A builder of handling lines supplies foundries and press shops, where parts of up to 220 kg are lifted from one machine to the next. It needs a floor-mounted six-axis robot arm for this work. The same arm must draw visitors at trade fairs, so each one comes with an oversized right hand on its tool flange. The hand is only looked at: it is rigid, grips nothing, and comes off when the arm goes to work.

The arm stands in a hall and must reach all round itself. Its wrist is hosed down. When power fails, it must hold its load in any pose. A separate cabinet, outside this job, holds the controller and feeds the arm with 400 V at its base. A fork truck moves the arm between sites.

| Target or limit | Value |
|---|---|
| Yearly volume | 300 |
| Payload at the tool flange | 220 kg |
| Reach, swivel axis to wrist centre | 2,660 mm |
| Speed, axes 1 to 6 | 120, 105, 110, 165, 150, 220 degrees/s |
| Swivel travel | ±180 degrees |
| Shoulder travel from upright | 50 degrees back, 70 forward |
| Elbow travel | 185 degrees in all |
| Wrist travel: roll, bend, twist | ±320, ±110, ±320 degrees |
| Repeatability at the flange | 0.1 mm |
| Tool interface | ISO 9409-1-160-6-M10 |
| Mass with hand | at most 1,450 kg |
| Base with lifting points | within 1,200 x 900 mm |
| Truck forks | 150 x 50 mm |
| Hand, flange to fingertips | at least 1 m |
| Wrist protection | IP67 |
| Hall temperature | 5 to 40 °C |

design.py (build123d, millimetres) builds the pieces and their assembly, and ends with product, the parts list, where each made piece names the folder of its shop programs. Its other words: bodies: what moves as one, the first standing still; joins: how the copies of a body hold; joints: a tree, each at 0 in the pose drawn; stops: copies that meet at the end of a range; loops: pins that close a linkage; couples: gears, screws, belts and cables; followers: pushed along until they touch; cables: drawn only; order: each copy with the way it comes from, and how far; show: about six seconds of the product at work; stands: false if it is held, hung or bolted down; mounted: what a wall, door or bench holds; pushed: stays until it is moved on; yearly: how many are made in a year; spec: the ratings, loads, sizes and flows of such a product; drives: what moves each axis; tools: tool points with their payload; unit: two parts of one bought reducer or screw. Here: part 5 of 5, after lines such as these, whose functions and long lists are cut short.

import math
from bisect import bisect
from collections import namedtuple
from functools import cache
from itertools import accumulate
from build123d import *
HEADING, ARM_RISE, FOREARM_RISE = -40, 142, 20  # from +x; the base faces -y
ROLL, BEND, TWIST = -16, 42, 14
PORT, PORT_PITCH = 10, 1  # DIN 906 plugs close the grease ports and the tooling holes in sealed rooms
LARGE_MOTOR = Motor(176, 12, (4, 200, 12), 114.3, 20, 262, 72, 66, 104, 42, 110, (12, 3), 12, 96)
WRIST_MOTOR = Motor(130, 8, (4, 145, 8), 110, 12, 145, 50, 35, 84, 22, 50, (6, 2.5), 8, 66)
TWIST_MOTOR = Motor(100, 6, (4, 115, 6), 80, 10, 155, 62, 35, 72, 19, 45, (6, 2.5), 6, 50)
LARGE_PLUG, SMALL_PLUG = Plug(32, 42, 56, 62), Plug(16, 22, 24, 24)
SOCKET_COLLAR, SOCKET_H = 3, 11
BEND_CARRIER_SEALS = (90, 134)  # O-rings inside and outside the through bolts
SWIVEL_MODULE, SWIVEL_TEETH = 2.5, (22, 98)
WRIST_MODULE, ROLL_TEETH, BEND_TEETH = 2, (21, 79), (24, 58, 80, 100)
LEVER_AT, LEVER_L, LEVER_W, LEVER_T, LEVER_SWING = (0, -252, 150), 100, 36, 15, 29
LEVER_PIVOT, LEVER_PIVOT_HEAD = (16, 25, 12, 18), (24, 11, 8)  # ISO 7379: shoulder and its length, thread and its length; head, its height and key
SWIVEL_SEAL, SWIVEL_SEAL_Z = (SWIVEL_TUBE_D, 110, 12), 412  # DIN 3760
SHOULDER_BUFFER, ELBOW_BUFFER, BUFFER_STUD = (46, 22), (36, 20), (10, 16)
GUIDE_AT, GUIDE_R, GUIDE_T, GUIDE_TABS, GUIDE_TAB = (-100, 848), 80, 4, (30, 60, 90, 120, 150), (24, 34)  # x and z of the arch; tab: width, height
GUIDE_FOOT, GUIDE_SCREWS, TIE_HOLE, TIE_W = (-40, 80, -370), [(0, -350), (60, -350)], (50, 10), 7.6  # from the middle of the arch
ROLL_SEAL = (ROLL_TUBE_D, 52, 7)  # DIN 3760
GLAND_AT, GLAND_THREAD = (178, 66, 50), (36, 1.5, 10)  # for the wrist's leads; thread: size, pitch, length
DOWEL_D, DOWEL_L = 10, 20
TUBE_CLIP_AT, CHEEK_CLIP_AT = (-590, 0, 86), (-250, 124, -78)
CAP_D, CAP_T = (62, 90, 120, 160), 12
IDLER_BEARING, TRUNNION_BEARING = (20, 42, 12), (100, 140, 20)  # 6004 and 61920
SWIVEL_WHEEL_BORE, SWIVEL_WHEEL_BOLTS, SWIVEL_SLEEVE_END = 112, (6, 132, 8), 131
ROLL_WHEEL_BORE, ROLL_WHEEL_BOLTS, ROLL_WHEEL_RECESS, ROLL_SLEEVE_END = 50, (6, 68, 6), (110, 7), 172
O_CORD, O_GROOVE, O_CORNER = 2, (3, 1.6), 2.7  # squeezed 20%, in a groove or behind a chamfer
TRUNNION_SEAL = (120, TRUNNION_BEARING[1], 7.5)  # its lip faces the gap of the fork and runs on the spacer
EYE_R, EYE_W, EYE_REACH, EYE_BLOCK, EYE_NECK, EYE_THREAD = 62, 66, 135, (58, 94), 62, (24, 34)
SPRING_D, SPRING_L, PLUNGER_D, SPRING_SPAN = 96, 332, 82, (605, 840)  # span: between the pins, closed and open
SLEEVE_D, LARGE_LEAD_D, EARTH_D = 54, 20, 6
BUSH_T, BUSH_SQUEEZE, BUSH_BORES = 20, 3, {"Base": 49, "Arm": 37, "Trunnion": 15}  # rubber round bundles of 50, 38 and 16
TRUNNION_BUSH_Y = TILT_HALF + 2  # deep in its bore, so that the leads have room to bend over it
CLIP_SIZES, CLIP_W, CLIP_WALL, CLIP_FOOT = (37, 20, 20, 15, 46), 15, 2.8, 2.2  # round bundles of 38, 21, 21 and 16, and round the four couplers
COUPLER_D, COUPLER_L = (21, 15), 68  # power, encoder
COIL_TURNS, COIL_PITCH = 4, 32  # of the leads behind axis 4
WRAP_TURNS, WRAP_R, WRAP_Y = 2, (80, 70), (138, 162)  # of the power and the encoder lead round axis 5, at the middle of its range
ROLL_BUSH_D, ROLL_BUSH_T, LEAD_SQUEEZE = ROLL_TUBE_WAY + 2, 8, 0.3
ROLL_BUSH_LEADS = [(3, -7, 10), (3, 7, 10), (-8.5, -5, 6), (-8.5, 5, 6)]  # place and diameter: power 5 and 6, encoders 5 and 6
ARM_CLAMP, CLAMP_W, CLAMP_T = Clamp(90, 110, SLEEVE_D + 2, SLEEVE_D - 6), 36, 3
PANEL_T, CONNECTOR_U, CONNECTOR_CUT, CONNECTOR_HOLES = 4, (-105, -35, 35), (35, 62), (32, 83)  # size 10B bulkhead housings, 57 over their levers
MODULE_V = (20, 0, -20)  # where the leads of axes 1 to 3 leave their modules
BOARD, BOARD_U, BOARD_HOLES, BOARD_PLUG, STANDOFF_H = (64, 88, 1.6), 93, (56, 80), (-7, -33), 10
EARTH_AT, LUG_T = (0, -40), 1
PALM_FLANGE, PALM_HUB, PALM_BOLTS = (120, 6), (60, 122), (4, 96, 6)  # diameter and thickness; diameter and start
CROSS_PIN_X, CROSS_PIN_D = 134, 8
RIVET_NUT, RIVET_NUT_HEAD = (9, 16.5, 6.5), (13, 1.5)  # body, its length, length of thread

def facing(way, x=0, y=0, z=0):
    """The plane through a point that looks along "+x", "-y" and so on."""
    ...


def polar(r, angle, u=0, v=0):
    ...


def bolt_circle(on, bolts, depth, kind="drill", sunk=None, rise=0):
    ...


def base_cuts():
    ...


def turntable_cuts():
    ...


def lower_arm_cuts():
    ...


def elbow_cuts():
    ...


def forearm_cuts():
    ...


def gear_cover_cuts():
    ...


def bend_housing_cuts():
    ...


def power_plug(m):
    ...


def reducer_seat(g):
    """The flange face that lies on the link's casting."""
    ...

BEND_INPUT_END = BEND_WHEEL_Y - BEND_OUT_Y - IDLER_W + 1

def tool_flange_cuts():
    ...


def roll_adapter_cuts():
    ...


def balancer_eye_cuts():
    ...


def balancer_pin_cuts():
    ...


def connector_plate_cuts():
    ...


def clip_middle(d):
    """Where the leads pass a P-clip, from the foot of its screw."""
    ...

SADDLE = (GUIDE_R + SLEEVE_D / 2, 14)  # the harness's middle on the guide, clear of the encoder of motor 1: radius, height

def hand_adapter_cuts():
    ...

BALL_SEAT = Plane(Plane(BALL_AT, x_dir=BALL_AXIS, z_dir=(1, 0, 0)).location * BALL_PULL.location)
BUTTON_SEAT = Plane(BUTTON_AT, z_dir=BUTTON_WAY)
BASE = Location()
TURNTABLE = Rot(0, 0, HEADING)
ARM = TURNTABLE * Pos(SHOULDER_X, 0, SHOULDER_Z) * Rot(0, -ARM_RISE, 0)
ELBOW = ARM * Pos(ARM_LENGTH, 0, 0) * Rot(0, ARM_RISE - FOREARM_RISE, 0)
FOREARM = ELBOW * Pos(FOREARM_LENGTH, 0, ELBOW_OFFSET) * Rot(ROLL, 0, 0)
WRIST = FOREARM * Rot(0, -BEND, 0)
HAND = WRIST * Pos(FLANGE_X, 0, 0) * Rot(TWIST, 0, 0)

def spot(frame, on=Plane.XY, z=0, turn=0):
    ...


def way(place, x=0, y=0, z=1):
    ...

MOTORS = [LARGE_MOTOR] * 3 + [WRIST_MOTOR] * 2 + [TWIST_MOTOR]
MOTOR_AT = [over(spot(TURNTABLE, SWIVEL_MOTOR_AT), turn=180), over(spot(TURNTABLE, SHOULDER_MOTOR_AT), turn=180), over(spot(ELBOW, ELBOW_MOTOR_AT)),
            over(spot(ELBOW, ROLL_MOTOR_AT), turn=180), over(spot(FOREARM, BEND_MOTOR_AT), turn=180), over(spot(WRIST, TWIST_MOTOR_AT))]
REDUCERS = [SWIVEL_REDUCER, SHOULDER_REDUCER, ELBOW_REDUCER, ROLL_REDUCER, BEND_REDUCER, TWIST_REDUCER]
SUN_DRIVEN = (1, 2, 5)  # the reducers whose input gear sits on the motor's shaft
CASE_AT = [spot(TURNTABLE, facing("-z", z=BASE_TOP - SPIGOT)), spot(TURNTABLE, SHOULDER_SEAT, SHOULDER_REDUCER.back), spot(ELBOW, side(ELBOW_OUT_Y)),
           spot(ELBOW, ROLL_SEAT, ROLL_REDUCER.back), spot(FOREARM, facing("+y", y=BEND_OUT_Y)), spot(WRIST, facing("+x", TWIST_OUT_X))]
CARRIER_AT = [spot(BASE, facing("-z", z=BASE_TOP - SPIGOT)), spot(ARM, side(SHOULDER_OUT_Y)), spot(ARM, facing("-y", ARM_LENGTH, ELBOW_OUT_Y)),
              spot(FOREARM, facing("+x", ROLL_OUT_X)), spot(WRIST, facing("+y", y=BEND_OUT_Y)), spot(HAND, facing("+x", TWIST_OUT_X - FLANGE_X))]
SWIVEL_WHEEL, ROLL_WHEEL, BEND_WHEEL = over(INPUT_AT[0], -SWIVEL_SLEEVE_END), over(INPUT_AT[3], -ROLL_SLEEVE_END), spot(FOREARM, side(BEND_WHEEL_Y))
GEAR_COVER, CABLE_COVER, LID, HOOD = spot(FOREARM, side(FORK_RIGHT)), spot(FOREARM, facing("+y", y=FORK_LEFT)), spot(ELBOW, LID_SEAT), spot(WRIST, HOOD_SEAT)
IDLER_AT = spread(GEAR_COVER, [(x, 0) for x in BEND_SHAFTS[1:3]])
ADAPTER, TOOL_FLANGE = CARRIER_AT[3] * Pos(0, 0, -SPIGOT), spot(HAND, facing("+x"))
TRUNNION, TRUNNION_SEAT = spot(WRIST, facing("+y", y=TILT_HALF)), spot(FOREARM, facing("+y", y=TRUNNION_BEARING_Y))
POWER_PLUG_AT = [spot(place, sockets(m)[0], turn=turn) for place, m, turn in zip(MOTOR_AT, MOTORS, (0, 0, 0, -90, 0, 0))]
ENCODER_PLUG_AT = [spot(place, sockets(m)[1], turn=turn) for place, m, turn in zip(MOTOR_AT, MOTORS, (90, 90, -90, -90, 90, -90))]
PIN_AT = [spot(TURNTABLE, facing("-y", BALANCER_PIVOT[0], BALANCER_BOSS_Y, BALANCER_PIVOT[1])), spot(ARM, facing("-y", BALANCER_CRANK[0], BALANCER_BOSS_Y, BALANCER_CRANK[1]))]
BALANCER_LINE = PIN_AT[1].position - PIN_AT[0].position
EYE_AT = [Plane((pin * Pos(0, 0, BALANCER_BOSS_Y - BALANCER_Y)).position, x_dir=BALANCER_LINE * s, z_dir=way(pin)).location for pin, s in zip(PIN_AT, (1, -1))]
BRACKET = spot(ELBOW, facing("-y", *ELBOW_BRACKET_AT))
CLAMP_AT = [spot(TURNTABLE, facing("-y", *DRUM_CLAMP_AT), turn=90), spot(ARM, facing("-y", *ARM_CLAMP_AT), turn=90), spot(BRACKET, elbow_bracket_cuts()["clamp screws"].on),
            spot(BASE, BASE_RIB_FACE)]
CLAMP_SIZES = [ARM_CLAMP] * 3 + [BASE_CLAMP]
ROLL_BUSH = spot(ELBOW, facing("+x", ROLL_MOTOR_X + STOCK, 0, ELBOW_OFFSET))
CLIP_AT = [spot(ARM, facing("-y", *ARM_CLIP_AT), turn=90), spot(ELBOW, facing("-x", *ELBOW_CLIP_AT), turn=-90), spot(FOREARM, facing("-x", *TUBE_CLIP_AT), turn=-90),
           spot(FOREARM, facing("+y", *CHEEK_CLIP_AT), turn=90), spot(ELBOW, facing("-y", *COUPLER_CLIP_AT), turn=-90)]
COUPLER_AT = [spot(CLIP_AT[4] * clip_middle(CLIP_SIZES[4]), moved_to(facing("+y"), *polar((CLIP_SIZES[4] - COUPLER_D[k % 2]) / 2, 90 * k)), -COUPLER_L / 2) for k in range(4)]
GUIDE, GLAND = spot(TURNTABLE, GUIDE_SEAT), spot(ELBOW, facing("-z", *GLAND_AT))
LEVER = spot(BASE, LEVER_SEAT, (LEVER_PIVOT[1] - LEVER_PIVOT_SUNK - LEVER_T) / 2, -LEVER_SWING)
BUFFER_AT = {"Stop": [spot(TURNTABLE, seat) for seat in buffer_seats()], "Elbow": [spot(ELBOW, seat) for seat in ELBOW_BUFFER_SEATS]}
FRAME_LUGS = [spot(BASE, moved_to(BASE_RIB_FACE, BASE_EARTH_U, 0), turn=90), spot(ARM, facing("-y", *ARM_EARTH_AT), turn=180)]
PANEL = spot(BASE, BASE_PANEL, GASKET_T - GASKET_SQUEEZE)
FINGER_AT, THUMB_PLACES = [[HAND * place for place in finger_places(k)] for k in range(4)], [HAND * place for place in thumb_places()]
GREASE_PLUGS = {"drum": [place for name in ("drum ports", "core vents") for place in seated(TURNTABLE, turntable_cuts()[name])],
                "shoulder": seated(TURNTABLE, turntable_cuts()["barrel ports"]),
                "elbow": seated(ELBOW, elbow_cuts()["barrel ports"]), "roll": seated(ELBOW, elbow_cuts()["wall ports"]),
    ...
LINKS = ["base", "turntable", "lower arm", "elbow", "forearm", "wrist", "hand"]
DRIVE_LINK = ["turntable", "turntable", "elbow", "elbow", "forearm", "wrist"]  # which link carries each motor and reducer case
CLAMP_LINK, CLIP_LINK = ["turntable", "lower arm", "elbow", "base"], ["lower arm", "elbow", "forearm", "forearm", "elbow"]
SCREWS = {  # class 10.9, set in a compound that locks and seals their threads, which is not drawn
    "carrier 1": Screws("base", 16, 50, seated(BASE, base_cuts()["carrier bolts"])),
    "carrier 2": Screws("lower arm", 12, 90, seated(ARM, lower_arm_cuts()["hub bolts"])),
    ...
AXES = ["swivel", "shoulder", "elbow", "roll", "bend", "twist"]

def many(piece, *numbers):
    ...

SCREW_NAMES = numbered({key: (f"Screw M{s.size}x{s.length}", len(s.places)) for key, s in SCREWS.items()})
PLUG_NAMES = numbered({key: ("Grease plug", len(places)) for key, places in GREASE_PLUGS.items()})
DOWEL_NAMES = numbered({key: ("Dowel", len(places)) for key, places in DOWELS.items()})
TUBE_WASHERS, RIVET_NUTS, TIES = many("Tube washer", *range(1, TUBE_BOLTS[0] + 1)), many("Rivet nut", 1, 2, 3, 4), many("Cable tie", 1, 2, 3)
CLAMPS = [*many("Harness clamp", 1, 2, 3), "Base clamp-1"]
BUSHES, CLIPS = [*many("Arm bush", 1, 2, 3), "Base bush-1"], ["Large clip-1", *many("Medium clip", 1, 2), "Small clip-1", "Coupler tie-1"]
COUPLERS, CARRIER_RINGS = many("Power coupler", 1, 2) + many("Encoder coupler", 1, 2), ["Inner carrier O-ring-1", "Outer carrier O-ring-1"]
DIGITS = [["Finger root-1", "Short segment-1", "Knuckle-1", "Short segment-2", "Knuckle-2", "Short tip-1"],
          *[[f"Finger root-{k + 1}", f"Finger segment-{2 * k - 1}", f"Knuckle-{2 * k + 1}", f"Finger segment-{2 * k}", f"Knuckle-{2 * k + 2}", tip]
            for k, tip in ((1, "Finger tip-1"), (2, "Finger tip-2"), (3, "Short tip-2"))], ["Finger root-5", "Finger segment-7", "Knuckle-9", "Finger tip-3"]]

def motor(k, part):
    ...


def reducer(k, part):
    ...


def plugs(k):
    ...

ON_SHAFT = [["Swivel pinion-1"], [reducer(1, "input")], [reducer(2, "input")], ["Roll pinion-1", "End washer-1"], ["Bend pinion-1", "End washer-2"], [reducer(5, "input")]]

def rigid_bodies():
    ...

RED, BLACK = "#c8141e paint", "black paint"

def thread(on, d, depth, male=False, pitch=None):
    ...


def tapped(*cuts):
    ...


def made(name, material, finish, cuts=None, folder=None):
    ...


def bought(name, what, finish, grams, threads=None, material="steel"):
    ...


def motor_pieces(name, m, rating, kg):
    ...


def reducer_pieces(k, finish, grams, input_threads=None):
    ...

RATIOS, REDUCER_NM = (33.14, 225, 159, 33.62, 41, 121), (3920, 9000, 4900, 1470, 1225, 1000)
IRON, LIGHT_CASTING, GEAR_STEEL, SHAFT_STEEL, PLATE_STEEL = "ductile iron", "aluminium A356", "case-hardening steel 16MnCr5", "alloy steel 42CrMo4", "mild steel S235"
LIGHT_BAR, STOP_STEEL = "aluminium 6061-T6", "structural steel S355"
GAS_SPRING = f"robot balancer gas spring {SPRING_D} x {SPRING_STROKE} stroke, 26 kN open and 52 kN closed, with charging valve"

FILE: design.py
def piece_list():
    stud = [thread(Plane.XY, *EYE_THREAD, True)]
    nut = lambda plug: [thread(facing("-z", z=SOCKET_COLLAR), plug.thread, SOCKET_H + 0.6 - SOCKET_COLLAR, pitch=1)]
    entries = [
        made("Base", IRON, BLACK, base_cuts()), made("Turntable", IRON, RED, turntable_cuts()), made("Lower arm", IRON, RED, lower_arm_cuts()),
        made("Elbow housing", LIGHT_CASTING, RED, elbow_cuts()), made("Roll adapter", IRON, RED, roll_adapter_cuts()), made("Forearm", LIGHT_CASTING, RED, forearm_cuts()),
        made("Bend housing", LIGHT_CASTING, RED, bend_housing_cuts()),
        made("Front eye", IRON, RED, balancer_eye_cuts(), "balancer_eye"), made("Rear eye", IRON, BLACK, balancer_eye_cuts(), "balancer_eye"),
        *[made(name, LIGHT_CASTING, RED, cuts) for name, cuts in (("Elbow lid", None), ("Gear cover", gear_cover_cuts()), ("Cable cover", None), ("Motor hood", None))],
        *[made(name, GEAR_STEEL, "steel") for name in ("Swivel wheel", "Swivel pinion", "Roll wheel", "Roll pinion", "Bend pinion", "Small idler gear", "Large idler gear", "Bend wheel")],
        *[made(name, SHAFT_STEEL, "steel") for name in ("Idler shaft", "Trunnion", "Trunnion spacer", "Swivel tube", "Roll tube")],
        made("Tool flange", SHAFT_STEEL, "blackened steel", tool_flange_cuts()), made("Balancer pin", SHAFT_STEEL, "blackened steel", balancer_pin_cuts()),
        made("Eye cap", LIGHT_BAR, RED), made("Hand adapter", LIGHT_BAR, "aluminium", hand_adapter_cuts()),
        *[made(name, LIGHT_BAR, "aluminium") for name in ("Hand spine", "Spine stub", "Spine nose", "Palm flange")],
        made("End washer", PLATE_STEEL, "steel"), made("Lift foot", PLATE_STEEL, BLACK), made("Lift frame", PLATE_STEEL, BLACK), made("Harness clamp", PLATE_STEEL, RED),
        made("Base clamp", PLATE_STEEL, RED), made("Elbow bracket", PLATE_STEEL, RED), made("Connector plate", PLATE_STEEL, "zinc steel", connector_plate_cuts()),
        made("Stop dog", STOP_STEEL, BLACK), made("Stop lever", STOP_STEEL, BLACK), made("Harness guide", PLATE_STEEL, "zinc steel"), made("Panel gasket", "foam", "black rubber"),
        made("Battery board", "FR4", "green plastic"), made("Palm", "PA6", RED), made("Cuff", "ABS", "#d8d6da paint"),
        *[made(name, "ABS", "#c8141e plastic") for name in ("Thumb ball", "Finger root", "Knuckle")],
        *[made(name, "ABS", "black plastic") for name in ("Back plate", "Thumb button", "Short segment", "Finger segment", "Short tip", "Finger tip")],
        *[made(name, "rubber EPDM", "black rubber") for name in ("Wrist band", "Thumb bead", "Swivel boot", "Base bush", "Arm bush", "Trunnion bush", "Roll bush")],
        motor_pieces("Large", LARGE_MOTOR, "10 kW, 48 N m, peak 94 N m, 4000 rpm", 35), motor_pieces("Wrist", WRIST_MOTOR, "4 kW, 12.7 N m, peak 38 N m, 5000 rpm", 13),
        motor_pieces("Twist", TWIST_MOTOR, "2.5 kW, 8 N m, peak 24 N m, 5000 rpm", 9),
        reducer_pieces(0, BLACK, (44000, 68000, 8000), tapped(bolt_circle(facing("-z", z=-SWIVEL_SLEEVE_END), SWIVEL_WHEEL_BOLTS, 20, "tap"))),
        reducer_pieces(1, RED, (31000, 86000, 3000)), reducer_pieces(2, RED, (14500, 40600, 1900)),
        reducer_pieces(3, BLACK, (16000, 22500, 3500), tapped(bolt_circle(facing("-z", z=-ROLL_SLEEVE_END), ROLL_WHEEL_BOLTS, 20, "tap"))),
        reducer_pieces(4, "blackened steel", (5200, 7000, 800), [thread(facing("-z", z=BEND_INPUT_END), 8, 20)]), reducer_pieces(5, RED, (4000, 5700, 300)),
        bought("Large power plug", "keyed angled servo power plug, size 1.5, 8 poles, 630 V 70 A, crimp contacts for 10 mm2", "dark grey paint", 260, nut(LARGE_PLUG), "zinc"),
        bought("Small power plug", "keyed angled servo power plug M17, 8 poles, 630 V 20 A (30 A for 10 s)", "dark grey paint", 55, nut(SMALL_PLUG), "zinc"),
        bought("Encoder plug", "keyed angled encoder plug M17, 12 poles, 60 V 3 A", "chrome", 50, nut(SMALL_PLUG), "zinc"),
        bought("Power connector", "heavy-duty bulkhead connector size 10B, three modules of 3 x 40 A (65 A for 10 s) and 4 x 10 A, 690 V, crimp contacts up to 10 mm2, with coding pins", "grey paint", 260, material="aluminium"),
        bought("Signal connector", "heavy-duty bulkhead connector size 10B, 42 poles, 250 V 10 A", "grey paint", 210, material="aluminium"),
        *[bought(f"{name} O-ring", f"O-ring {bore} x {O_CORD}, NBR", "black rubber", round(bore / 80, 1), material="rubber NBR") for name, bore in
          (("Base", 106), ("Drain", 14), ("Inner carrier", BEND_CARRIER_SEALS[0] + 2), ("Outer carrier", BEND_CARRIER_SEALS[1] + 2), ("Cover", 480), ("Hood", 195), ("Trunnion", TRUNNION_BEARING[0] - 1))],
        bought("Power coupler", "keyed in-line power plug and socket M17, 8 poles, 630 V 20 A (30 A for 10 s), IP67", "dark grey paint", 75, material="zinc"),
        bought("Encoder coupler", "keyed in-line encoder plug and socket M12, 8 poles, 30 V 2 A, IP67", "chrome", 35, material="zinc"),
        bought("Cable gland", "cable gland M36 x 1.5 with a slit sealing insert for six leads", "chrome", 120, [thread(Plane.XY, GLAND_THREAD[0], GLAND_THREAD[2], True, GLAND_THREAD[1])], "brass"),
        *[bought(name[:-2], f"rubber-lined P-clip {d} x {CLIP_W}, DIN 3016", "black rubber", d) for name, d in zip(CLIPS[:4], CLIP_SIZES)],
        bought("Cable tie", f"cable tie {TIE_W} x 300", "black plastic", 3, material="PA6"), bought("Coupler tie", f"cable tie {TIE_W} x 200 with an eye for an M6 screw", "black plastic", 3, material="PA6"),
        bought("Rivet nut", "slotted blind rivet nut M6 for plastics", "zinc steel", 5, [thread(Plane.XY.offset(RIVET_NUT[2] - RIVET_NUT[1]), PALM_BOLTS[2], RIVET_NUT[2])]),
        bought("Shoulder screw", "shoulder screw ISO 7379, 16 x 25, M12", "blackened steel", 90, [thread(Plane.XY, *LEVER_PIVOT[2:], True)]),
        bought("Grease nipple", "cone grease nipple M10 x 1, DIN 71412 A", "zinc steel", 7, [thread(Plane.XY, PORT, 5.5, True, PORT_PITCH)]),
        bought("Wide washer", "large washer ISO 7093, M6", "zinc steel", 2.8),
        *[bought(name, f"ring terminal M{size}, 10 mm2, for the protective earth", "tin", size / 4, material="copper") for name, size in (("Earth lug", 4), ("Frame earth lug", 6))],
        bought("Standoff", "male-female hexagon standoff M3 x 10 + 4, brass", "brass", 2, [thread(Plane.XY, 3, PANEL_T, True), thread(Plane.XY.offset(STANDOFF_H), 3, 7)], "brass"),
        bought("Balancer barrel", GAS_SPRING, BLACK, 7800, stud), bought("Balancer plunger", GAS_SPRING, "blackened steel", 5200, stud),
        *[bought(f"{name} buffer", f"polyurethane stop buffer {d} x {high} with M10 stud", "#eadfb8 plastic", grams, [thread(Plane.XY, *BUFFER_STUD, True)], "TPU")
          for name, (d, high), grams in (("Stop", SHOULDER_BUFFER, 60), ("Elbow", ELBOW_BUFFER, 40))],
        bought("Grease plug", "hexagon socket pipe plug M10 x 1, DIN 906, with thread sealant", "zinc steel", 4, [thread(Plane.XY, PORT, 8, True, PORT_PITCH)]),
        *[bought(f"Sealing cap {d}", f"sealing end cap {d} x {CAP_T}, steel cup in a 1 mm NBR jacket", "black rubber", d, material="rubber NBR") for d in CAP_D],  # cup and jacket are one solid
        *[bought(name, "rotary shaft seal {} x {} x {}, type AS with dust lip, FKM".format(*size), "black rubber", size[0] // 2, material="rubber FKM") for name, size in (("Swivel seal", SWIVEL_SEAL), ("Roll seal", ROLL_SEAL), ("Trunnion seal", TRUNNION_SEAL))],
        *[bought(f"Trunnion bearing {ring}", "sealed ball bearing 61920 C3, 100 x 140 x 20", "steel", 420) for ring in ("inner", "outer")],
        *[bought(f"Eye bearing {ring}", "sealed maintenance-free spherical plain bearing GE 50, 50 x 75 x 35", "steel", 270) for ring in ("inner", "outer")],
        {"Idler bearing inner": {"bought": "BEARING 6004"}, "Idler bearing outer": {"bought": "BEARING 6004"}, "Dowel": {"bought": f"ISO2338 {DOWEL_D}x{DOWEL_L}"}, "Lock nut": {"bought": "ISO7040 M6"},
         "Cross pin": {"bought": f"ISO2338 {CROSS_PIN_D}x{PALM_HUB[0]}"}, "Tube washer": {"bought": "ISO7089 M10"}},
        {f"Screw M{s.size}x{s.length}": {"bought": f"ISO4762 M{s.size}x{s.length}", "finish": "blackened steel"} for s in SCREWS.values()}]
    return {name: entry for group in entries for name, entry in group.items()}


# ================================================================ harness
FRAMES = dict(zip(LINKS, (BASE, TURNTABLE, ARM, ELBOW, FOREARM, WRIST, HAND)))


def run(link, *points):
    return [(link, (FRAMES[link] * Pos(*p)).position) for p in points]


def gripped(link, middle, length):
    """The two ends of a clamp or clip; the leads pass against its y."""
    return [(link, (middle * Pos(0, s * length / 2)).position) for s in (1, -1)]


def clamped(k):
    return gripped(CLAMP_LINK[k], CLAMP_AT[k] * Pos(0, 0, CLAMP_SIZES[k].high / 2), CLAMP_W + 4)


def clipped(k):
    return gripped(CLIP_LINK[k], CLIP_AT[k] * clip_middle(CLIP_SIZES[k]), CLIP_W + 4)


def wrapped(r, aside, *hook):
    """A lead's free coil round axis 5, which winds and unwinds with it. Its end hooks inward and dives through the trunnion's bush, aside of the axis."""
    wrap, count, (low, high) = 360 * WRAP_TURNS + BEND, 8 * WRAP_TURNS, WRAP_Y
    turns = [polar(r * (wrap - BEND) / wrap, wrap * k / count - 90) for k in range(count + 1)]
    coil = run("forearm", *[(x, low + (high - low) * k / count, z) for k, (x, z) in enumerate(turns)])
    bush = run("wrist", (aside, TRUNNION_BUSH_Y + BUSH_T, 0), (aside, TRUNNION_BUSH_Y, 0))
    return coil + [("forearm", at) for _, at in run("wrist", *hook)] + [(*point, -way(TRUNNION)) for point in bush]


# Each route goes on from the one before; leads leave the loom at its end. The loop in the base lets the connector plate come out for a change of cells.
TO_BOOT = (run("base", (-78, 147, 87), (-134, 40, 68), (-176, -73, 52), (-110, -162, 40), (-26, -141, 33), (0, -89, 31), (0, -33, 54)) + clamped(3)
           + run("base", (0, 0, 235)) + run("turntable", (0, 0, 470), (0, 0, 530)))
OVER_GUIDE = [("turntable", (GUIDE * Pos(*polar(SADDLE[0], angle), SADDLE[1])).position) for angle in GUIDE_TABS[::-1]]
TO_ARCH = TO_BOOT + run("turntable", (-6, -8, 700), (5, -35, 840)) + OVER_GUIDE[:3]
TO_DROP = TO_ARCH + OVER_GUIDE[3:] + run("turntable", (-238, -87, 841), (-254, -80, 714))
TO_DRUM = TO_DROP + run("turntable", (-280, -76, 510), (-284, -84, 392), (-252, -160, 315), (-160, -252, 340)) + clamped(0)
TO_ARM = TO_DRUM + run("turntable", (100, -295, 345), (235, -335, 335), (345, -378, 440), (340, -388, 600), (240, -402, 775)) + clamped(1)
TO_HEAD = TO_ARM + run("lower arm", (380, -402, -56), (452, -355, -62), (520, -315, -68), (760, -290, -60), (930, -286, -25)) + clipped(0)
TO_BRACKET = (TO_HEAD + run("lower arm", (1064, -308, -21), (1094, -362, -22), (1095, -433, -40)) + run("elbow", (112, -492, 45), (195, -425, 160), (268, -340, 203)) + clamped(2))
TO_CHIN = TO_BRACKET + run("elbow", (294, -192, 178), (292, -148, 78), (250, -70, 4))
TO_ELBOW = TO_CHIN + run("elbow", (216, -6, -30), (186, 50, -18), (*GLAND_AT[:2], 24), (*GLAND_AT[:2], 58), (160, 66, 96), (124, 64, 118), (106, 54, 152))
TO_COUPLERS = TO_ELBOW + run("elbow", (110, 18, 178), (117, -28, 186))
TO_ROLL = run("elbow", (-39, -86, 213)) + clipped(1)[::-1]
COIL = [(TUBE_CLIP_AT[0] - 14 - COIL_PITCH * k / 8, *polar(67, 90 - 45 * k)) for k in range(8 * COIL_TURNS, 0, -1)]  # it winds and unwinds with axis 4
TO_WALL = TO_ROLL + run("elbow", (-42, -13, 207), (0, 0, 219), (60, 0, 220))
TO_FORK = (TO_WALL + run("elbow", (180, 0, 220)) + run("forearm", (-850, 0, 0), (-822, 0, 0), (-786, 16, 4), (-752, 32, 38), *COIL) + clipped(2)
           + run("forearm", (-592, -50, 42), (-562, -56, -8)))
TO_CHEEK = TO_FORK + run("forearm", (-530, 0, -40), (-490, 72, -40), (-456, 122, -38), (-385, 138, -48)) + clipped(3)
TO_TWIST = TO_CHEEK + run("forearm", (-130, 135, -67))
Lead = namedtuple("Lead", "d lay route own")  # lay: its place in the bundle; own: its way on from the loom to its end
LEADS = [Lead(LARGE_LEAD_D, (-11.6, -9.1), TO_DROP, run("turntable", (-281, -65, 646), (-279, -43, 598), (-275, 7, 575), (-273, 63, 599), (-273, 81, 660), (-273, 59, 710))),
         Lead(LARGE_LEAD_D, (-10, 10.8), TO_BOOT, run("turntable", (32, 21, 601), (46, 114, 656), (120, 215, 680))),
         Lead(LARGE_LEAD_D, (10, 10.6), TO_CHIN, run("elbow", (234, -10, 8), (164, 45, 3), (129, 119, -1))),
         Lead(10, (1.5, -1.8), TO_ELBOW, run("elbow", (70, 28, 178), (5, 10, 180), (-36, 9, 198))),
         Lead(10, (10.9, -5.3), TO_FORK, run("forearm", (-520, -40, -22), (-486, -8, -6))),
         Lead(10, (3.2, -11.7), TO_TWIST, wrapped(WRAP_R[0], -3, (17, 162, -79), (50, 163, -65), (60, 163, -28), (46, 162, -5), (26, 158, 4), (11, 149, 5))
              + run("wrist", (-13, 74, -1), (-37, 60, 0))),
         Lead(6, (-21.5, 1.3), TO_ARCH, run("turntable", (-171, -31, 956), (-224, -30, 930), (-221, -15, 889))),
         Lead(6, (-0.2, 21.7), TO_BOOT, run("turntable", (34, -10, 610), (50, 70, 700), (90, 260, 770), (170, 400, 800), (226, 440, 760))),
         Lead(6, (19.1, -6.5), TO_CHIN, run("elbow", (132, 38, -11), (140, 200, 60), (105, 305, 80))),
         Lead(6, (17.2, -0.3), TO_ELBOW, run("elbow", (70, 40, 178), (0, 28, 180), (-62, 30, 186))),
         Lead(6, (15.7, -11.7), TO_FORK, run("forearm", (-540, -15, -12), (-520, 35, 30), (-476, 72, 54))),
         Lead(6, (10.6, -14.8), TO_TWIST, wrapped(WRAP_R[1], 5, (30, 162, -62), (47, 161, -38), (36, 155, -10), (13, 140, 0))
              + run("wrist", (-7, 70, 4), (-36, 58, 8), (-70, 56, 14), (-100, 55, 42), (-133, 53, 54))),
         Lead(EARTH_D, (21.3, 4.1), TO_HEAD, run("lower arm", (1070, -264, -6)))]
MIDDLES = {9: (8.9, 1.4), 8: (8.9, 1.4), 6: (8.6, -5.7), 4: (8.4, -10.1), 2: (6, -12.9)}  # of the bundle, by the number of leads that are left in it
SLEEVES = [(SLEEVE_D, TO_BOOT[-4], TO_DROP[-1]), (SLEEVE_D, TO_DROP[-1], TO_DRUM[-2]), (SLEEVE_D, TO_DRUM[-1], TO_ARM[-2]), (SLEEVE_D, TO_ARM[-1], TO_HEAD[-3]),
           (SLEEVE_D, TO_BRACKET[len(TO_HEAD)], TO_BRACKET[-2]), (SLEEVE_D, TO_BRACKET[-1], TO_CHIN[-1]), (26, TO_FORK[len(TO_WALL)], TO_FORK[-4]), (20, TO_CHEEK[-1], TO_TWIST[-1])]


def headings(points):
    legs = [b[1] - a[1] for a, b in zip(points, points[1:])]
    return [along.normalized() for along in (legs[0], *[a / a.dot(a) + b / b.dot(b) for a, b in zip(legs, legs[1:])], legs[-1])]


def cable(d, finish, points, first=None, last=None):
    """A cable through points (link, place), with a direction as well where a bush holds it straight; it leaves the first and meets the last along the directions given."""
    start, *between, end = headings(points)
    return {"d": d, "finish": finish, "through": [[link, list(at), list(held[0] if held else along)] for (link, at, *held), along in zip(points, [first or start, *between, last or end])]}


def laid(lead, loom):
    """A lead's points in the arm's loom or the wrist's; the bundle closes up as others leave it."""
    reach = lambda other: len(other.route) if other.route[0] == loom[0] else len(loom) * (loom is TO_COUPLERS)
    points, across = [], Vector(1, 0, 0)
    for k, ((link, at), along) in enumerate(zip(loom[:reach(lead)], headings(loom))):
        u, v = [place - middle for place, middle in zip(lead.lay, MIDDLES.get(sum(k < reach(other) for other in LEADS), (0, 0)))]
        across = (across - along * across.dot(along)).normalized()
        points.append((link, at + across * u + along.cross(across) * v))
    return points


def inside(*points):
    return [("base", (PANEL * Pos(*p)).position) for p in points]


def motor_lead(k):
    """From a connector in the base to a motor's power plug (0 to 5) or encoder plug; those of axes 5 and 6 part at a coupler in the elbow."""
    lead, axis = LEADS[k], k % 6
    plug_at, plug, connector = (POWER_PLUG_AT[k], power_plug(MOTORS[k]), k // 3) if k < 6 else (ENCODER_PLUG_AT[axis], SMALL_PLUG, 2)
    u, v = (0, MODULE_V[k]) if k < 3 else (lead.lay[0] / 2, -lead.lay[1])
    start = inside((CONNECTOR_U[connector] + u, v, -20)) + laid(lead, TO_COUPLERS)
    end, last = lead.own + [(DRIVE_LINK[axis], (plug_at * Pos(plug.reach, 0, plug.high - plug.d * 0.4)).position)], -way(plug_at, 1, 0, 0)
    if axis < 4:
        return [cable(lead.d, "black rubber", start + end, -way(PANEL), last)]
    joint, hole = COUPLER_AT[2 * (axis - 4) + k // 6], ROLL_BUSH_LEADS[axis - 4 + 2 * (k // 6)][:2]
    wrist, n = laid(lead, TO_TWIST), len(TO_WALL)
    bush = [("elbow", (ROLL_BUSH * Pos(*hole, z)).position) for z in (0, ROLL_BUSH_T)]
    wrist[n - 1:n + 1] = [(*point, way(ROLL_BUSH)) for point in (wrist[n - 1], *bush, wrist[n])]
    return [cable(lead.d, "black rubber", start + [("elbow", (joint * Pos(0, 0, COUPLER_L)).position)], -way(PANEL), -way(joint)),
            cable(lead.d, "black rubber", [("elbow", joint.position)] + wrist + end, -way(joint), last)]


def sleeve(d, first, last):
    """Fabric round a loom, from one of its points to another."""
    loom = TO_COUPLERS if first in TO_COUPLERS else TO_TWIST
    a, b, ways = loom.index(first), loom.index(last), headings(loom)
    return cable(d, "#9a9a9c fabric", loom[a:b + 1], ways[a], ways[b])


def harness():
    cables = [part for k in range(12) for part in motor_lead(k)]
    cables += [cable(3, "black rubber", inside((CONNECTOR_U[2] + 12, 24, -20), (52, 27, -40), (BOARD_U - 16, 32, -38), (BOARD_U + BOARD_PLUG[0], -BOARD_PLUG[1], -STANDOFF_H - BOARD[2])), -way(PANEL), way(PANEL)),
               cable(EARTH_D, "green plastic", inside((CONNECTOR_U[1], -24, -20), (-41, -26, -39), (-55, -28, -48), (-76, -34, -41), (-81, -37, -26), (-70, -40, -8), (-51, -42, -4), (EARTH_AT[0] - 15, EARTH_AT[1], -EARTH_D / 2 - 0.5)), -way(PANEL), way(PANEL, 1, 0, 0))]
    for link, lug, u, path in zip(("base", "lower arm"), FRAME_LUGS, (-13, 13), (run("base", (-70, 170, 140), (50, 40, 88), (72, -14, 88)), laid(LEADS[12], TO_COUPLERS) + LEADS[12].own)):
        cables.append(cable(EARTH_D, "green plastic", inside((CONNECTOR_U[0] + u, -27, -20)) + path + [(link, (lug * Pos(15, 0, EARTH_D / 2 + 0.5)).position)], -way(PANEL), -way(lug, 1, 0, 0)))
    return cables + [sleeve(*stretch) for stretch in SLEEVES]


# ================================================================ order of assembly
def put(names, place, travel, sign=1):
    return {"put": [names] if isinstance(names, str) else names, "from": list(way(place) * sign), "travel": travel}


def fasten(*keys):
    return [put(SCREW_NAMES[key], SCREWS[key].places[0], SCREWS[key].length + 20) for key in keys]


def unit(name, first, steps, place, travel, sign=1):
    """Built aside, then put in."""
    return [{"group": name, "steps": [{"put": first}, *steps]}, put("@" + name, place, travel, sign)]


def fit_reducer(k, steps=(), sign=1):
    ring, pin = put(reducer(k, "O-ring"), spot(CASE_AT[k], reducer_seat(REDUCERS[k])), 120), put(DOWEL_NAMES[f"carrier {k + 1}"], CASE_AT[k], 25)
    parts = ["case", "carrier"] + ["input"] * (k not in SUN_DRIVEN)
    return unit(f"reducer {k + 1}", [reducer(k, part) for part in parts], [ring, pin, *steps], CASE_AT[k], 200, sign) + fasten(f"case {k + 1}")


def plug_in(k):
    """A plug goes down on its socket; those of motor 6 come in from behind, between the cheeks of the fork."""
    places = zip(plugs(k), (POWER_PLUG_AT[k], ENCODER_PLUG_AT[k]))
    return [put(name, place, 30) if k < 5 else led(name, WRIST, (0, 9, 0), (-150, 0, 0)) for name, place in places]


def fit_motor(k, travel):
    steps = [put(name, MOTOR_AT[k], 130) for name in [motor(k, "O-ring"), *ON_SHAFT[k]]] + fasten(f"pinion {k + 1}")
    hidden = k in (3, 4)  # these are plugged at the mouths of their housings, before they go in
    return (unit(f"motor {k + 1}", [motor(k, part) for part in ("stator", "rotor", "brake", "encoder")], steps + plug_in(k) * hidden, MOTOR_AT[k], travel, -1)
            + fasten(f"motor {k + 1}") + plug_in(k) * (k < 3))


def fit_buffers(name):
    return [put(f"{name} buffer-{k + 1}", place, 25) for k, place in enumerate(BUFFER_AT[name])]


def led(names, frame, *moves):
    """Brought to its place in several moves, which are listed from there outward."""
    return {"put": [names] if isinstance(names, str) else names, "path": [list(way(frame, *move)) for move in moves]}


def fit_clip(k, *moves):
    return [led(CLIPS[k], CLIP_AT[k], *moves), *fasten(f"clip {k + 1}")]


def plug_ports(*keys):
    return [put(PLUG_NAMES[key], GREASE_PLUGS[key][0], 25) for key in keys]


def rings(name, k):
    return [f"{name} bearing inner-{k}", f"{name} bearing outer-{k}"]

def assembly_order():
    """The base is held in a turn-over stand until it is bolted to reducer 1. Each loom is drawn in as its links are joined, and its slit bushes are put round it."""
    order = [{"put": ["Base-1"]}, put("Swivel tube-1", BASE, 60), put(["Base O-ring-1", "Drain O-ring-1"], BASE, 250), *plug_ports("drain"), put("Stop lever-1", LEVER, 50), put("Shoulder screw-1", LEVER, 60)]
    for k in range(1, 5):
        order += unit(f"lift {k}", [f"Lift foot-{k}"], [put(f"Lift frame-{k}", BASE, 30)], BASE, 250)
    order += fasten("lift")
    order += unit("turntable", ["Turntable-1"], [put("Balancer pin-1", PIN_AT[0], 80), put("Swivel seal-1", BASE, 120, -1), *fit_reducer(0, [put("Swivel wheel-1", SWIVEL_WHEEL, 40), *fasten("swivel wheel")]),
                                                 put("Stop dog-1", BASE, 40, -1), *fasten("dog")], BASE, 280)
    order += fasten("carrier 1") + plug_ports("drum", "shoulder") + fit_buffers("Stop") + [put("Grease nipple-1", BASE, 20), put("Swivel boot-1", BASE, 80)]
    order += fit_motor(0, 200) + [put("Harness guide-1", GUIDE, 40, -1), *fasten("guide"), {"put": TIES, "in_place": "tied"}] + fit_reducer(1) + fit_motor(1, 300)
    order += unit("lower arm", ["Lower arm-1"], [put("Balancer pin-2", PIN_AT[1], 80), *fit_clip(0, (0, 0, 120))], CARRIER_AT[1], 200) + fasten("carrier 2")
    order += unit("elbow", ["Elbow housing-1"], [put("Roll seal-1", CASE_AT[3], 140), *plug_ports("elbow", "roll", "side"), *fit_buffers("Elbow"), put("Cable gland-1", GLAND, 30), *fit_reducer(2), *fit_motor(2, 250),
                                                 *fit_reducer(3, [put("Roll wheel-1", ROLL_WHEEL, 40), *fasten("roll wheel")]), *fit_motor(3, 340), *fit_clip(1, (30, 0, 10), (0, 0, 120))], CASE_AT[2], 200, -1)
    order += fasten("carrier 3") + [put("Roll tube-1", ADAPTER, 240)]
    order += unit("roll adapter", ["Roll adapter-1"], [put(DOWEL_NAMES["tube"], ADAPTER, 25)], ADAPTER, 40) + fasten("carrier 4")  # with flange sealant on both faces
    order += unit("forearm", ["Forearm-1"], [put("Trunnion seal-1", TRUNNION_SEAT, 60), *plug_ports("fork", "cheek"), *fit_clip(2, (0, 0, 240)), *fit_clip(3, (0, 0, 50))], ADAPTER, 60)
    order += [led(names[half], ADAPTER, (0, 0, 70), (0, aside, 0)) for names in (TUBE_WASHERS, SCREW_NAMES["tube"]) for half, aside in ((slice(6), 220), (slice(6, 12), -220))]
    order += [put("Roll bush-1", ROLL_BUSH, 40, -1)]
    order += [{"group": "couplers", "steps": [{"put": [CLIPS[4]]}, put(COUPLERS, COUPLER_AT[0], 60)]}, led("@couplers", ELBOW, (0, 0, 42), (0, 42, 0), (-260, 0, 0)), put(SCREW_NAMES["clip 5"], CLIP_AT[4], 110)]
    order += unit("wrist", ["Bend housing-1"], [*plug_ports("twist", "neck 1", "neck 2"), *fit_reducer(5), *fit_motor(5, 260)], CASE_AT[5], 450)
    order += fit_reducer(4, [put(CARRIER_RINGS, CASE_AT[4], 20)], -1) + fasten("carrier 5")
    order += unit("trunnion", ["Trunnion-1"], [put(rings("Trunnion", 1), TRUNNION, 40, -1), put("Trunnion spacer-1", TRUNNION, 20, -1), put("Trunnion O-ring-1", TRUNNION, 20, -1)], TRUNNION, 80) + fasten("trunnion")
    order += [*plug_in(5), put("Trunnion bush-1", TRUNNION, 60), *[led(name, WRIST, (-85, 0, 0), (-150, 0, -200)) for name in ("Hood O-ring-1", "Motor hood-1")], put(SCREW_NAMES["hood"], HOOD, 260)]
    order += fit_motor(4, 360) + [put("Bend wheel-1", GEAR_COVER, 40), put("End washer-3", GEAR_COVER, 20), *fasten("bend wheel")]
    for k, gear in enumerate(("Small idler gear-1", "Large idler gear-1")):
        order += unit(f"idler {k + 1}", [f"Idler shaft-{k + 1}"], [put(gear, GEAR_COVER, 60), put(rings("Idler", 2 * k + 1), GEAR_COVER, 25, -1), put(rings("Idler", 2 * k + 2), GEAR_COVER, 25)], GEAR_COVER, 60)
    order += [put(DOWEL_NAMES["cover"], GEAR_COVER, 25), put("Cover O-ring-1", GEAR_COVER, 70)]
    order += [put("Gear cover-1", GEAR_COVER, 70), *fasten("gear cover"), put([f"Sealing cap {d}-1" for d in CAP_D], GEAR_COVER, 25), *plug_ports("bend")]
    order += unit("balancer", ["Balancer barrel-1", "Balancer plunger-1"], [put(name, spot(eye, facing("-x")), 50) for name, eye in zip(("Rear eye-1", "Front eye-1"), EYE_AT)]
                  + [put(rings("Eye", k), PIN_AT[0], 70) for k in (1, 2)], PIN_AT[0], 200)
    order += [put(many("Eye cap", 1, 2), PIN_AT[0], 90), *fasten("eye cap 1", "eye cap 2"), put("Elbow bracket-1", BRACKET, 40), *fasten("bracket")]
    for k, place in enumerate(CLAMP_AT):
        order += unit(f"clamp {k + 1}", [CLAMPS[k]], [put(BUSHES[k], place, 60, -1)], place, 70) + fasten(f"clamp {k + 1}")
    order += [put(many("Lock nut", 1, 2), CLAMP_AT[2], 20, -1), *[put(f"Frame earth lug-{k + 1}", lug, 30) for k, lug in enumerate(FRAME_LUGS)], *fasten("base earth", "lower arm earth")]
    order += [put("Elbow lid-1", LID, 40), put("Cover O-ring-2", CABLE_COVER, 20), put("Cable cover-1", CABLE_COVER, 40), *fasten("lid", "cable cover"), put("Panel gasket-1", PANEL, 20)]
    order += unit("panel", ["Connector plate-1"], [put([*many("Power connector", 1, 2), "Signal connector-1"], PANEL, 40), *fasten("connectors"), put("Earth lug-1", PANEL, 20, -1), *fasten("earth"),
                                                   put(many("Standoff", 1, 2, 3, 4), PANEL, 20, -1), put("Battery board-1", PANEL, 30, -1), *fasten("board")], PANEL, 60)
    order += fasten("panel") + unit("tool flange", ["Tool flange-1"], [put(DOWEL_NAMES["flange"], TOOL_FLANGE, 25)], TOOL_FLANGE, 30) + fasten("carrier 6")
    order += unit("cuff", ["Cuff-1"], [put("Hand adapter-1", TOOL_FLANGE, 300), put(many("Wide washer", 1, 2, 3, 4), TOOL_FLANGE, 20, -1), *fasten("cuff")], TOOL_FLANGE, 30)
    order += fasten("hand")
    ball = spot(HAND, BALL_SEAT)
    spine = [put("Spine stub-1", TOOL_FLANGE, 80, -1), put("Spine nose-1", TOOL_FLANGE, 80), put("Palm flange-1", TOOL_FLANGE, 180, -1), put("Cross pin-1", HAND, 70)]
    steps = [put(RIVET_NUTS, TOOL_FLANGE, 30, -1), *unit("spine", ["Hand spine-1"], spine, TOOL_FLANGE, 620, -1), *fasten("palm")]
    steps += [put("Back plate-1", HAND, 150), put("Thumb ball-1", ball, 150), put("Thumb bead-1", ball, 260), put("Thumb button-1", spot(HAND, BUTTON_SEAT), 40), put("Wrist band-1", TOOL_FLANGE, 350, -1)]
    steps += [put(name, places[k - name.startswith("Knuckle")], 40) for names, places in zip(DIGITS, [*FINGER_AT, THUMB_PLACES]) for k, name in enumerate(names)]  # bonded in a cradle that sets their turns
    return order + unit("palm", ["Palm-1"], steps, TOOL_FLANGE, 500) + [put(SCREW_NAMES["hand lock"], HAND, 140)]


def hinge(name, on, moves, place, span=None, sign=1):
    return {"name": name, "type": "hinge", "on": on, "moves": moves, "at": list(place.position), "axis": list(way(place) * sign), **({"range": span} if span else {})}


def from_pose(low, high, now):
    return [low - now, high - now]


product = {
    "name": "Six-axis robot arm, 220 kg, 2660 mm, with a display hand",
    "yearly": 300,
    "pieces": piece_list(),
    "bodies": rigid_bodies(),
    "joins": [
        *[[f"Lift frame-{k}", f"Lift foot-{k}", "weld"] for k in range(1, 5)],  # MAG fillet welds
        *[[a, b, "press"] for a, b in (
            ("Swivel tube-1", "Base-1"), ("Swivel seal-1", "Turntable-1"), ("Roll tube-1", reducer(3, "carrier")), ("Roll seal-1", "Elbow housing-1"), ("Trunnion seal-1", "Forearm-1"),
            ("Balancer pin-1", "Turntable-1"), ("Balancer pin-2", "Lower arm-1"), ("Eye bearing outer-1", "Rear eye-1"), ("Eye bearing outer-2", "Front eye-1"),
            ("Eye bearing inner-1", "Balancer pin-1"), ("Eye bearing inner-2", "Balancer pin-2"), ("Trunnion bearing inner-1", "Trunnion-1"), ("Trunnion bush-1", "Trunnion-1"),
            ("Swivel boot-1", "Turntable-1"), ("Roll bush-1", "Elbow housing-1"), ("Cross pin-1", "Spine stub-1"), *[(DOWEL_NAMES[f"carrier {k + 1}"][0], reducer(k, "carrier")) for k in range(6)],
            ("Small idler gear-1", "Idler shaft-1"), ("Large idler gear-1", "Idler shaft-2"), *[(f"Idler bearing inner-{k + 1}", f"Idler shaft-{k // 2 + 1}") for k in range(4)],
            *[(f"Idler bearing outer-{k + 1}", ("Forearm-1", "Gear cover-1")[k % 2]) for k in range(4)], *[(f"Sealing cap {d}-1", "Gear cover-1") for d in CAP_D],
            *[(name, into) for key, into in (("tube", "Roll adapter-1"), ("cover", "Forearm-1"), ("flange", "Tool flange-1")) for name in DOWEL_NAMES[key]])],
        *[[CLIPS[4], name, "tie"] for name in COUPLERS], *[[name, "Harness guide-1", "tie"] for name in TIES], *[[name, "Palm-1", "crimp"] for name in RIVET_NUTS],
        *[[a, b, "glue"] for a, b in (
            ("Spine stub-1", "Hand spine-1"), ("Spine nose-1", "Hand spine-1"), ("Thumb button-1", "Thumb ball-1"), (DIGITS[4][0], "Thumb ball-1"), (DIGITS[1][0], "Spine nose-1"),
            *zip(BUSHES, CLAMPS),
            *[(name, "Palm-1") for name in ("Wrist band-1", "Back plate-1", "Thumb ball-1", "Thumb bead-1", *many("Finger root", 1, 2, 3, 4))],
            *[pair for digit in DIGITS for pair in zip(digit, digit[1:])])]],
    # The ranges are the controller's. Axes 1 to 3 meet their stops 1 to 3 degrees beyond each end.
    "joints": [
        hinge("swivel", "base", "turntable", CASE_AT[0], from_pose(-180, 180, HEADING + 90), -1),
        hinge("shoulder", "turntable", "lower arm", CASE_AT[1], from_pose(-80, 60, ARM_RISE - 90)),
        hinge("elbow", "lower arm", "elbow", CASE_AT[2], from_pose(-150, 60, FOREARM_RISE - ARM_RISE)),
        hinge("roll", "elbow", "forearm", CASE_AT[3], from_pose(-360, 360, ROLL)),
        hinge("bend", "forearm", "wrist", CASE_AT[4], from_pose(-125, 125, BEND), -1),
        hinge("twist", "wrist", "hand", CASE_AT[5], from_pose(-360, 360, TWIST)),
        *[hinge(f"{AXES[k]} gear", DRIVE_LINK[k], f"{AXES[k]} gear", CASE_AT[k] * Pos(0, 0, -40), sign=sign) for k, sign in ((0, -1), (3, 1), (4, -1))],
        hinge("small idler", "forearm", "small idler", IDLER_AT[0]), hinge("large idler", "forearm", "large idler", IDLER_AT[1]),
        *[hinge(f"rotor {k + 1}", DRIVE_LINK[k], f"rotor {k + 1}", MOTOR_AT[k], sign=1 if k else -1) for k in range(6)],
        hinge("stop lever", "base", "stop lever", LEVER, [0, 2 * LEVER_SWING]),
        hinge("balancer swing", "turntable", "balancer plunger", EYE_AT[0]),
        {"name": "balancer stroke", "type": "slide", "on": "balancer plunger", "moves": "balancer barrel", "at": list(EYE_AT[0].position), "axis": list(BALANCER_LINE.normalized()),
         "range": from_pose(*SPRING_SPAN, BALANCER_LINE.length)}],
    "stops": [{"joint": "stop lever", "at": at, "between": ["Stop lever-1", "Base-1"]} for at in (0, 2 * LEVER_SWING)],
    "followers": [{"joint": "stop lever", "between": ["Stop lever-1", "Stop dog-1"], "pushed": True}],
    "loops": [{"between": ["balancer barrel", "lower arm"], "at": list(EYE_AT[1].position), "axis": list(way(EYE_AT[1]))}],
    "couples": [
        *[{"follows": follower, "drive": AXES[k], "ratio": RATIOS[k] * sign, "between": [reducer(k, "input"), reducer(k, part)], "unit": True}
          for k, (follower, sign, part) in enumerate((("swivel gear", 1, "carrier"), ("rotor 2", 1, "carrier"), ("rotor 3", -1, "carrier"), ("roll gear", -1, "carrier"), ("bend gear", 1, "carrier"), ("rotor 6", 1, "carrier")))],
        *[{"follows": follower, "drive": driver, "ratio": -teeth[1] / teeth[0], "between": pair} for follower, driver, teeth, pair in (
            ("rotor 1", "swivel gear", SWIVEL_TEETH, ["Swivel pinion-1", "Swivel wheel-1"]), ("rotor 4", "roll gear", ROLL_TEETH, ["Roll pinion-1", "Roll wheel-1"]),
            ("large idler", "bend gear", BEND_TEETH[2:], ["Large idler gear-1", "Bend wheel-1"]), ("small idler", "large idler", BEND_TEETH[1:3], ["Small idler gear-1", "Large idler gear-1"]),
            ("rotor 5", "small idler", BEND_TEETH[:2], ["Bend pinion-1", "Small idler gear-1"]))]],
    # Torque at the joint: motor x ratio x 0.85 (0.8 in the wrist), and no more than the reducer bears (peak 2.5 x its rating).
    # The gas spring takes up to 9000 N m off the shoulder. With 220 kg its drive then holds up to 5100 in front and 8600 over the back; its brake holds 16200.
    "drives": [{"joint": AXES[k], "by": [motor(k, "stator"), motor(k, "rotor")], "rated": rated, "peak": peak, "speed": speed, "brake": True}
               for k, (rated, peak, speed) in enumerate(((3920, 9800, 120), (9000, 17900, 105), (4900, 12250, 110), (1285, 3675, 165), (1225, 3060, 150), (770, 2320, 220)))],
    "tools": [{"on": "Tool flange-1", "at": list(HAND.position), "payload_kg": 220}],
    # Supply. The cabinet (380 to 400 V three-phase, 15 kVA) holds the six drives and the two-channel stop circuit, which brakes on the motors and then cuts the drives' power and the brake rail.
    #   Motor rail, 400 V from drives 1 to 3: 33 A, peak 65 A each; Power connector-1, leads 1 to 3 (4 x 10 mm2, insulated for 90 C), Large power plugs.
    #   Motor rail, 400 V from drives 4 to 6: 10, 10 and 7 A, peak 30 A; Power connector-2, leads 4 to 8 (4 x 1.5 mm2), Power couplers for axes 5 and 6, Small power plugs.
    #   The coding pins of the two Power connectors are set differently, so that each takes only its own plug.
    #   Brake rail, 24 V from each drive's brake output: 1.2 A (axes 1 to 3) or 0.8 A; one pair in each power lead. A second pair takes the thermistor to the drive's input.
    #   Encoder rail, 5 V 0.2 A from each drive, with a data pair: Signal connector-1, leads 9 to 16, Encoder couplers for axes 5 and 6, Encoder plugs.
    #   Backup rail, 3.4 V 0.3 mA from two 3.6 V cells of 2.6 Ah on the battery board: lead 17 to Signal connector-1, then a pair in each encoder lead.
    #   Earth, 10 mm2, on bare metal: lead 18 to the connector plate, 19 to the base, 20 to the lower arm; the other links by the earth cores of the motors bolted to them.
    #   Leads that move are torsion cable for 360 degrees a metre either way; axis 1 asks 240 of that, axis 4 180 and axis 5 110. 21 to 28 are their fabric sleeves.
    #   Round axis 5, leads 8 and 16 run bare and greased; their PUR jackets are heat-set to the coil that they have at the middle of its range.
    "cables": harness(),
    "order": assembly_order(),
    "show": [{"move": {"swivel": -50, "shoulder": -45, "elbow": 35, "roll": 16, "bend": 35, "twist": -14}, "seconds": 1.4},
             {"move": {"roll": 45, "twist": -30}, "seconds": 0.6}, {"move": {"roll": -15, "twist": 5}, "seconds": 0.8},
             {"move": {"swivel": -90, "shoulder": -65, "elbow": 65, "roll": 16, "bend": -95, "twist": 76}, "seconds": 1.6},
             {"move": dict.fromkeys(AXES, 0), "seconds": 1.6}],
    "stands": False,
    "mounted": ["Base-1"],
    "spec": {"grams": 1184000, "volts": 400, "mates": [["Tool flange-1", "PCD 160"]]},
}
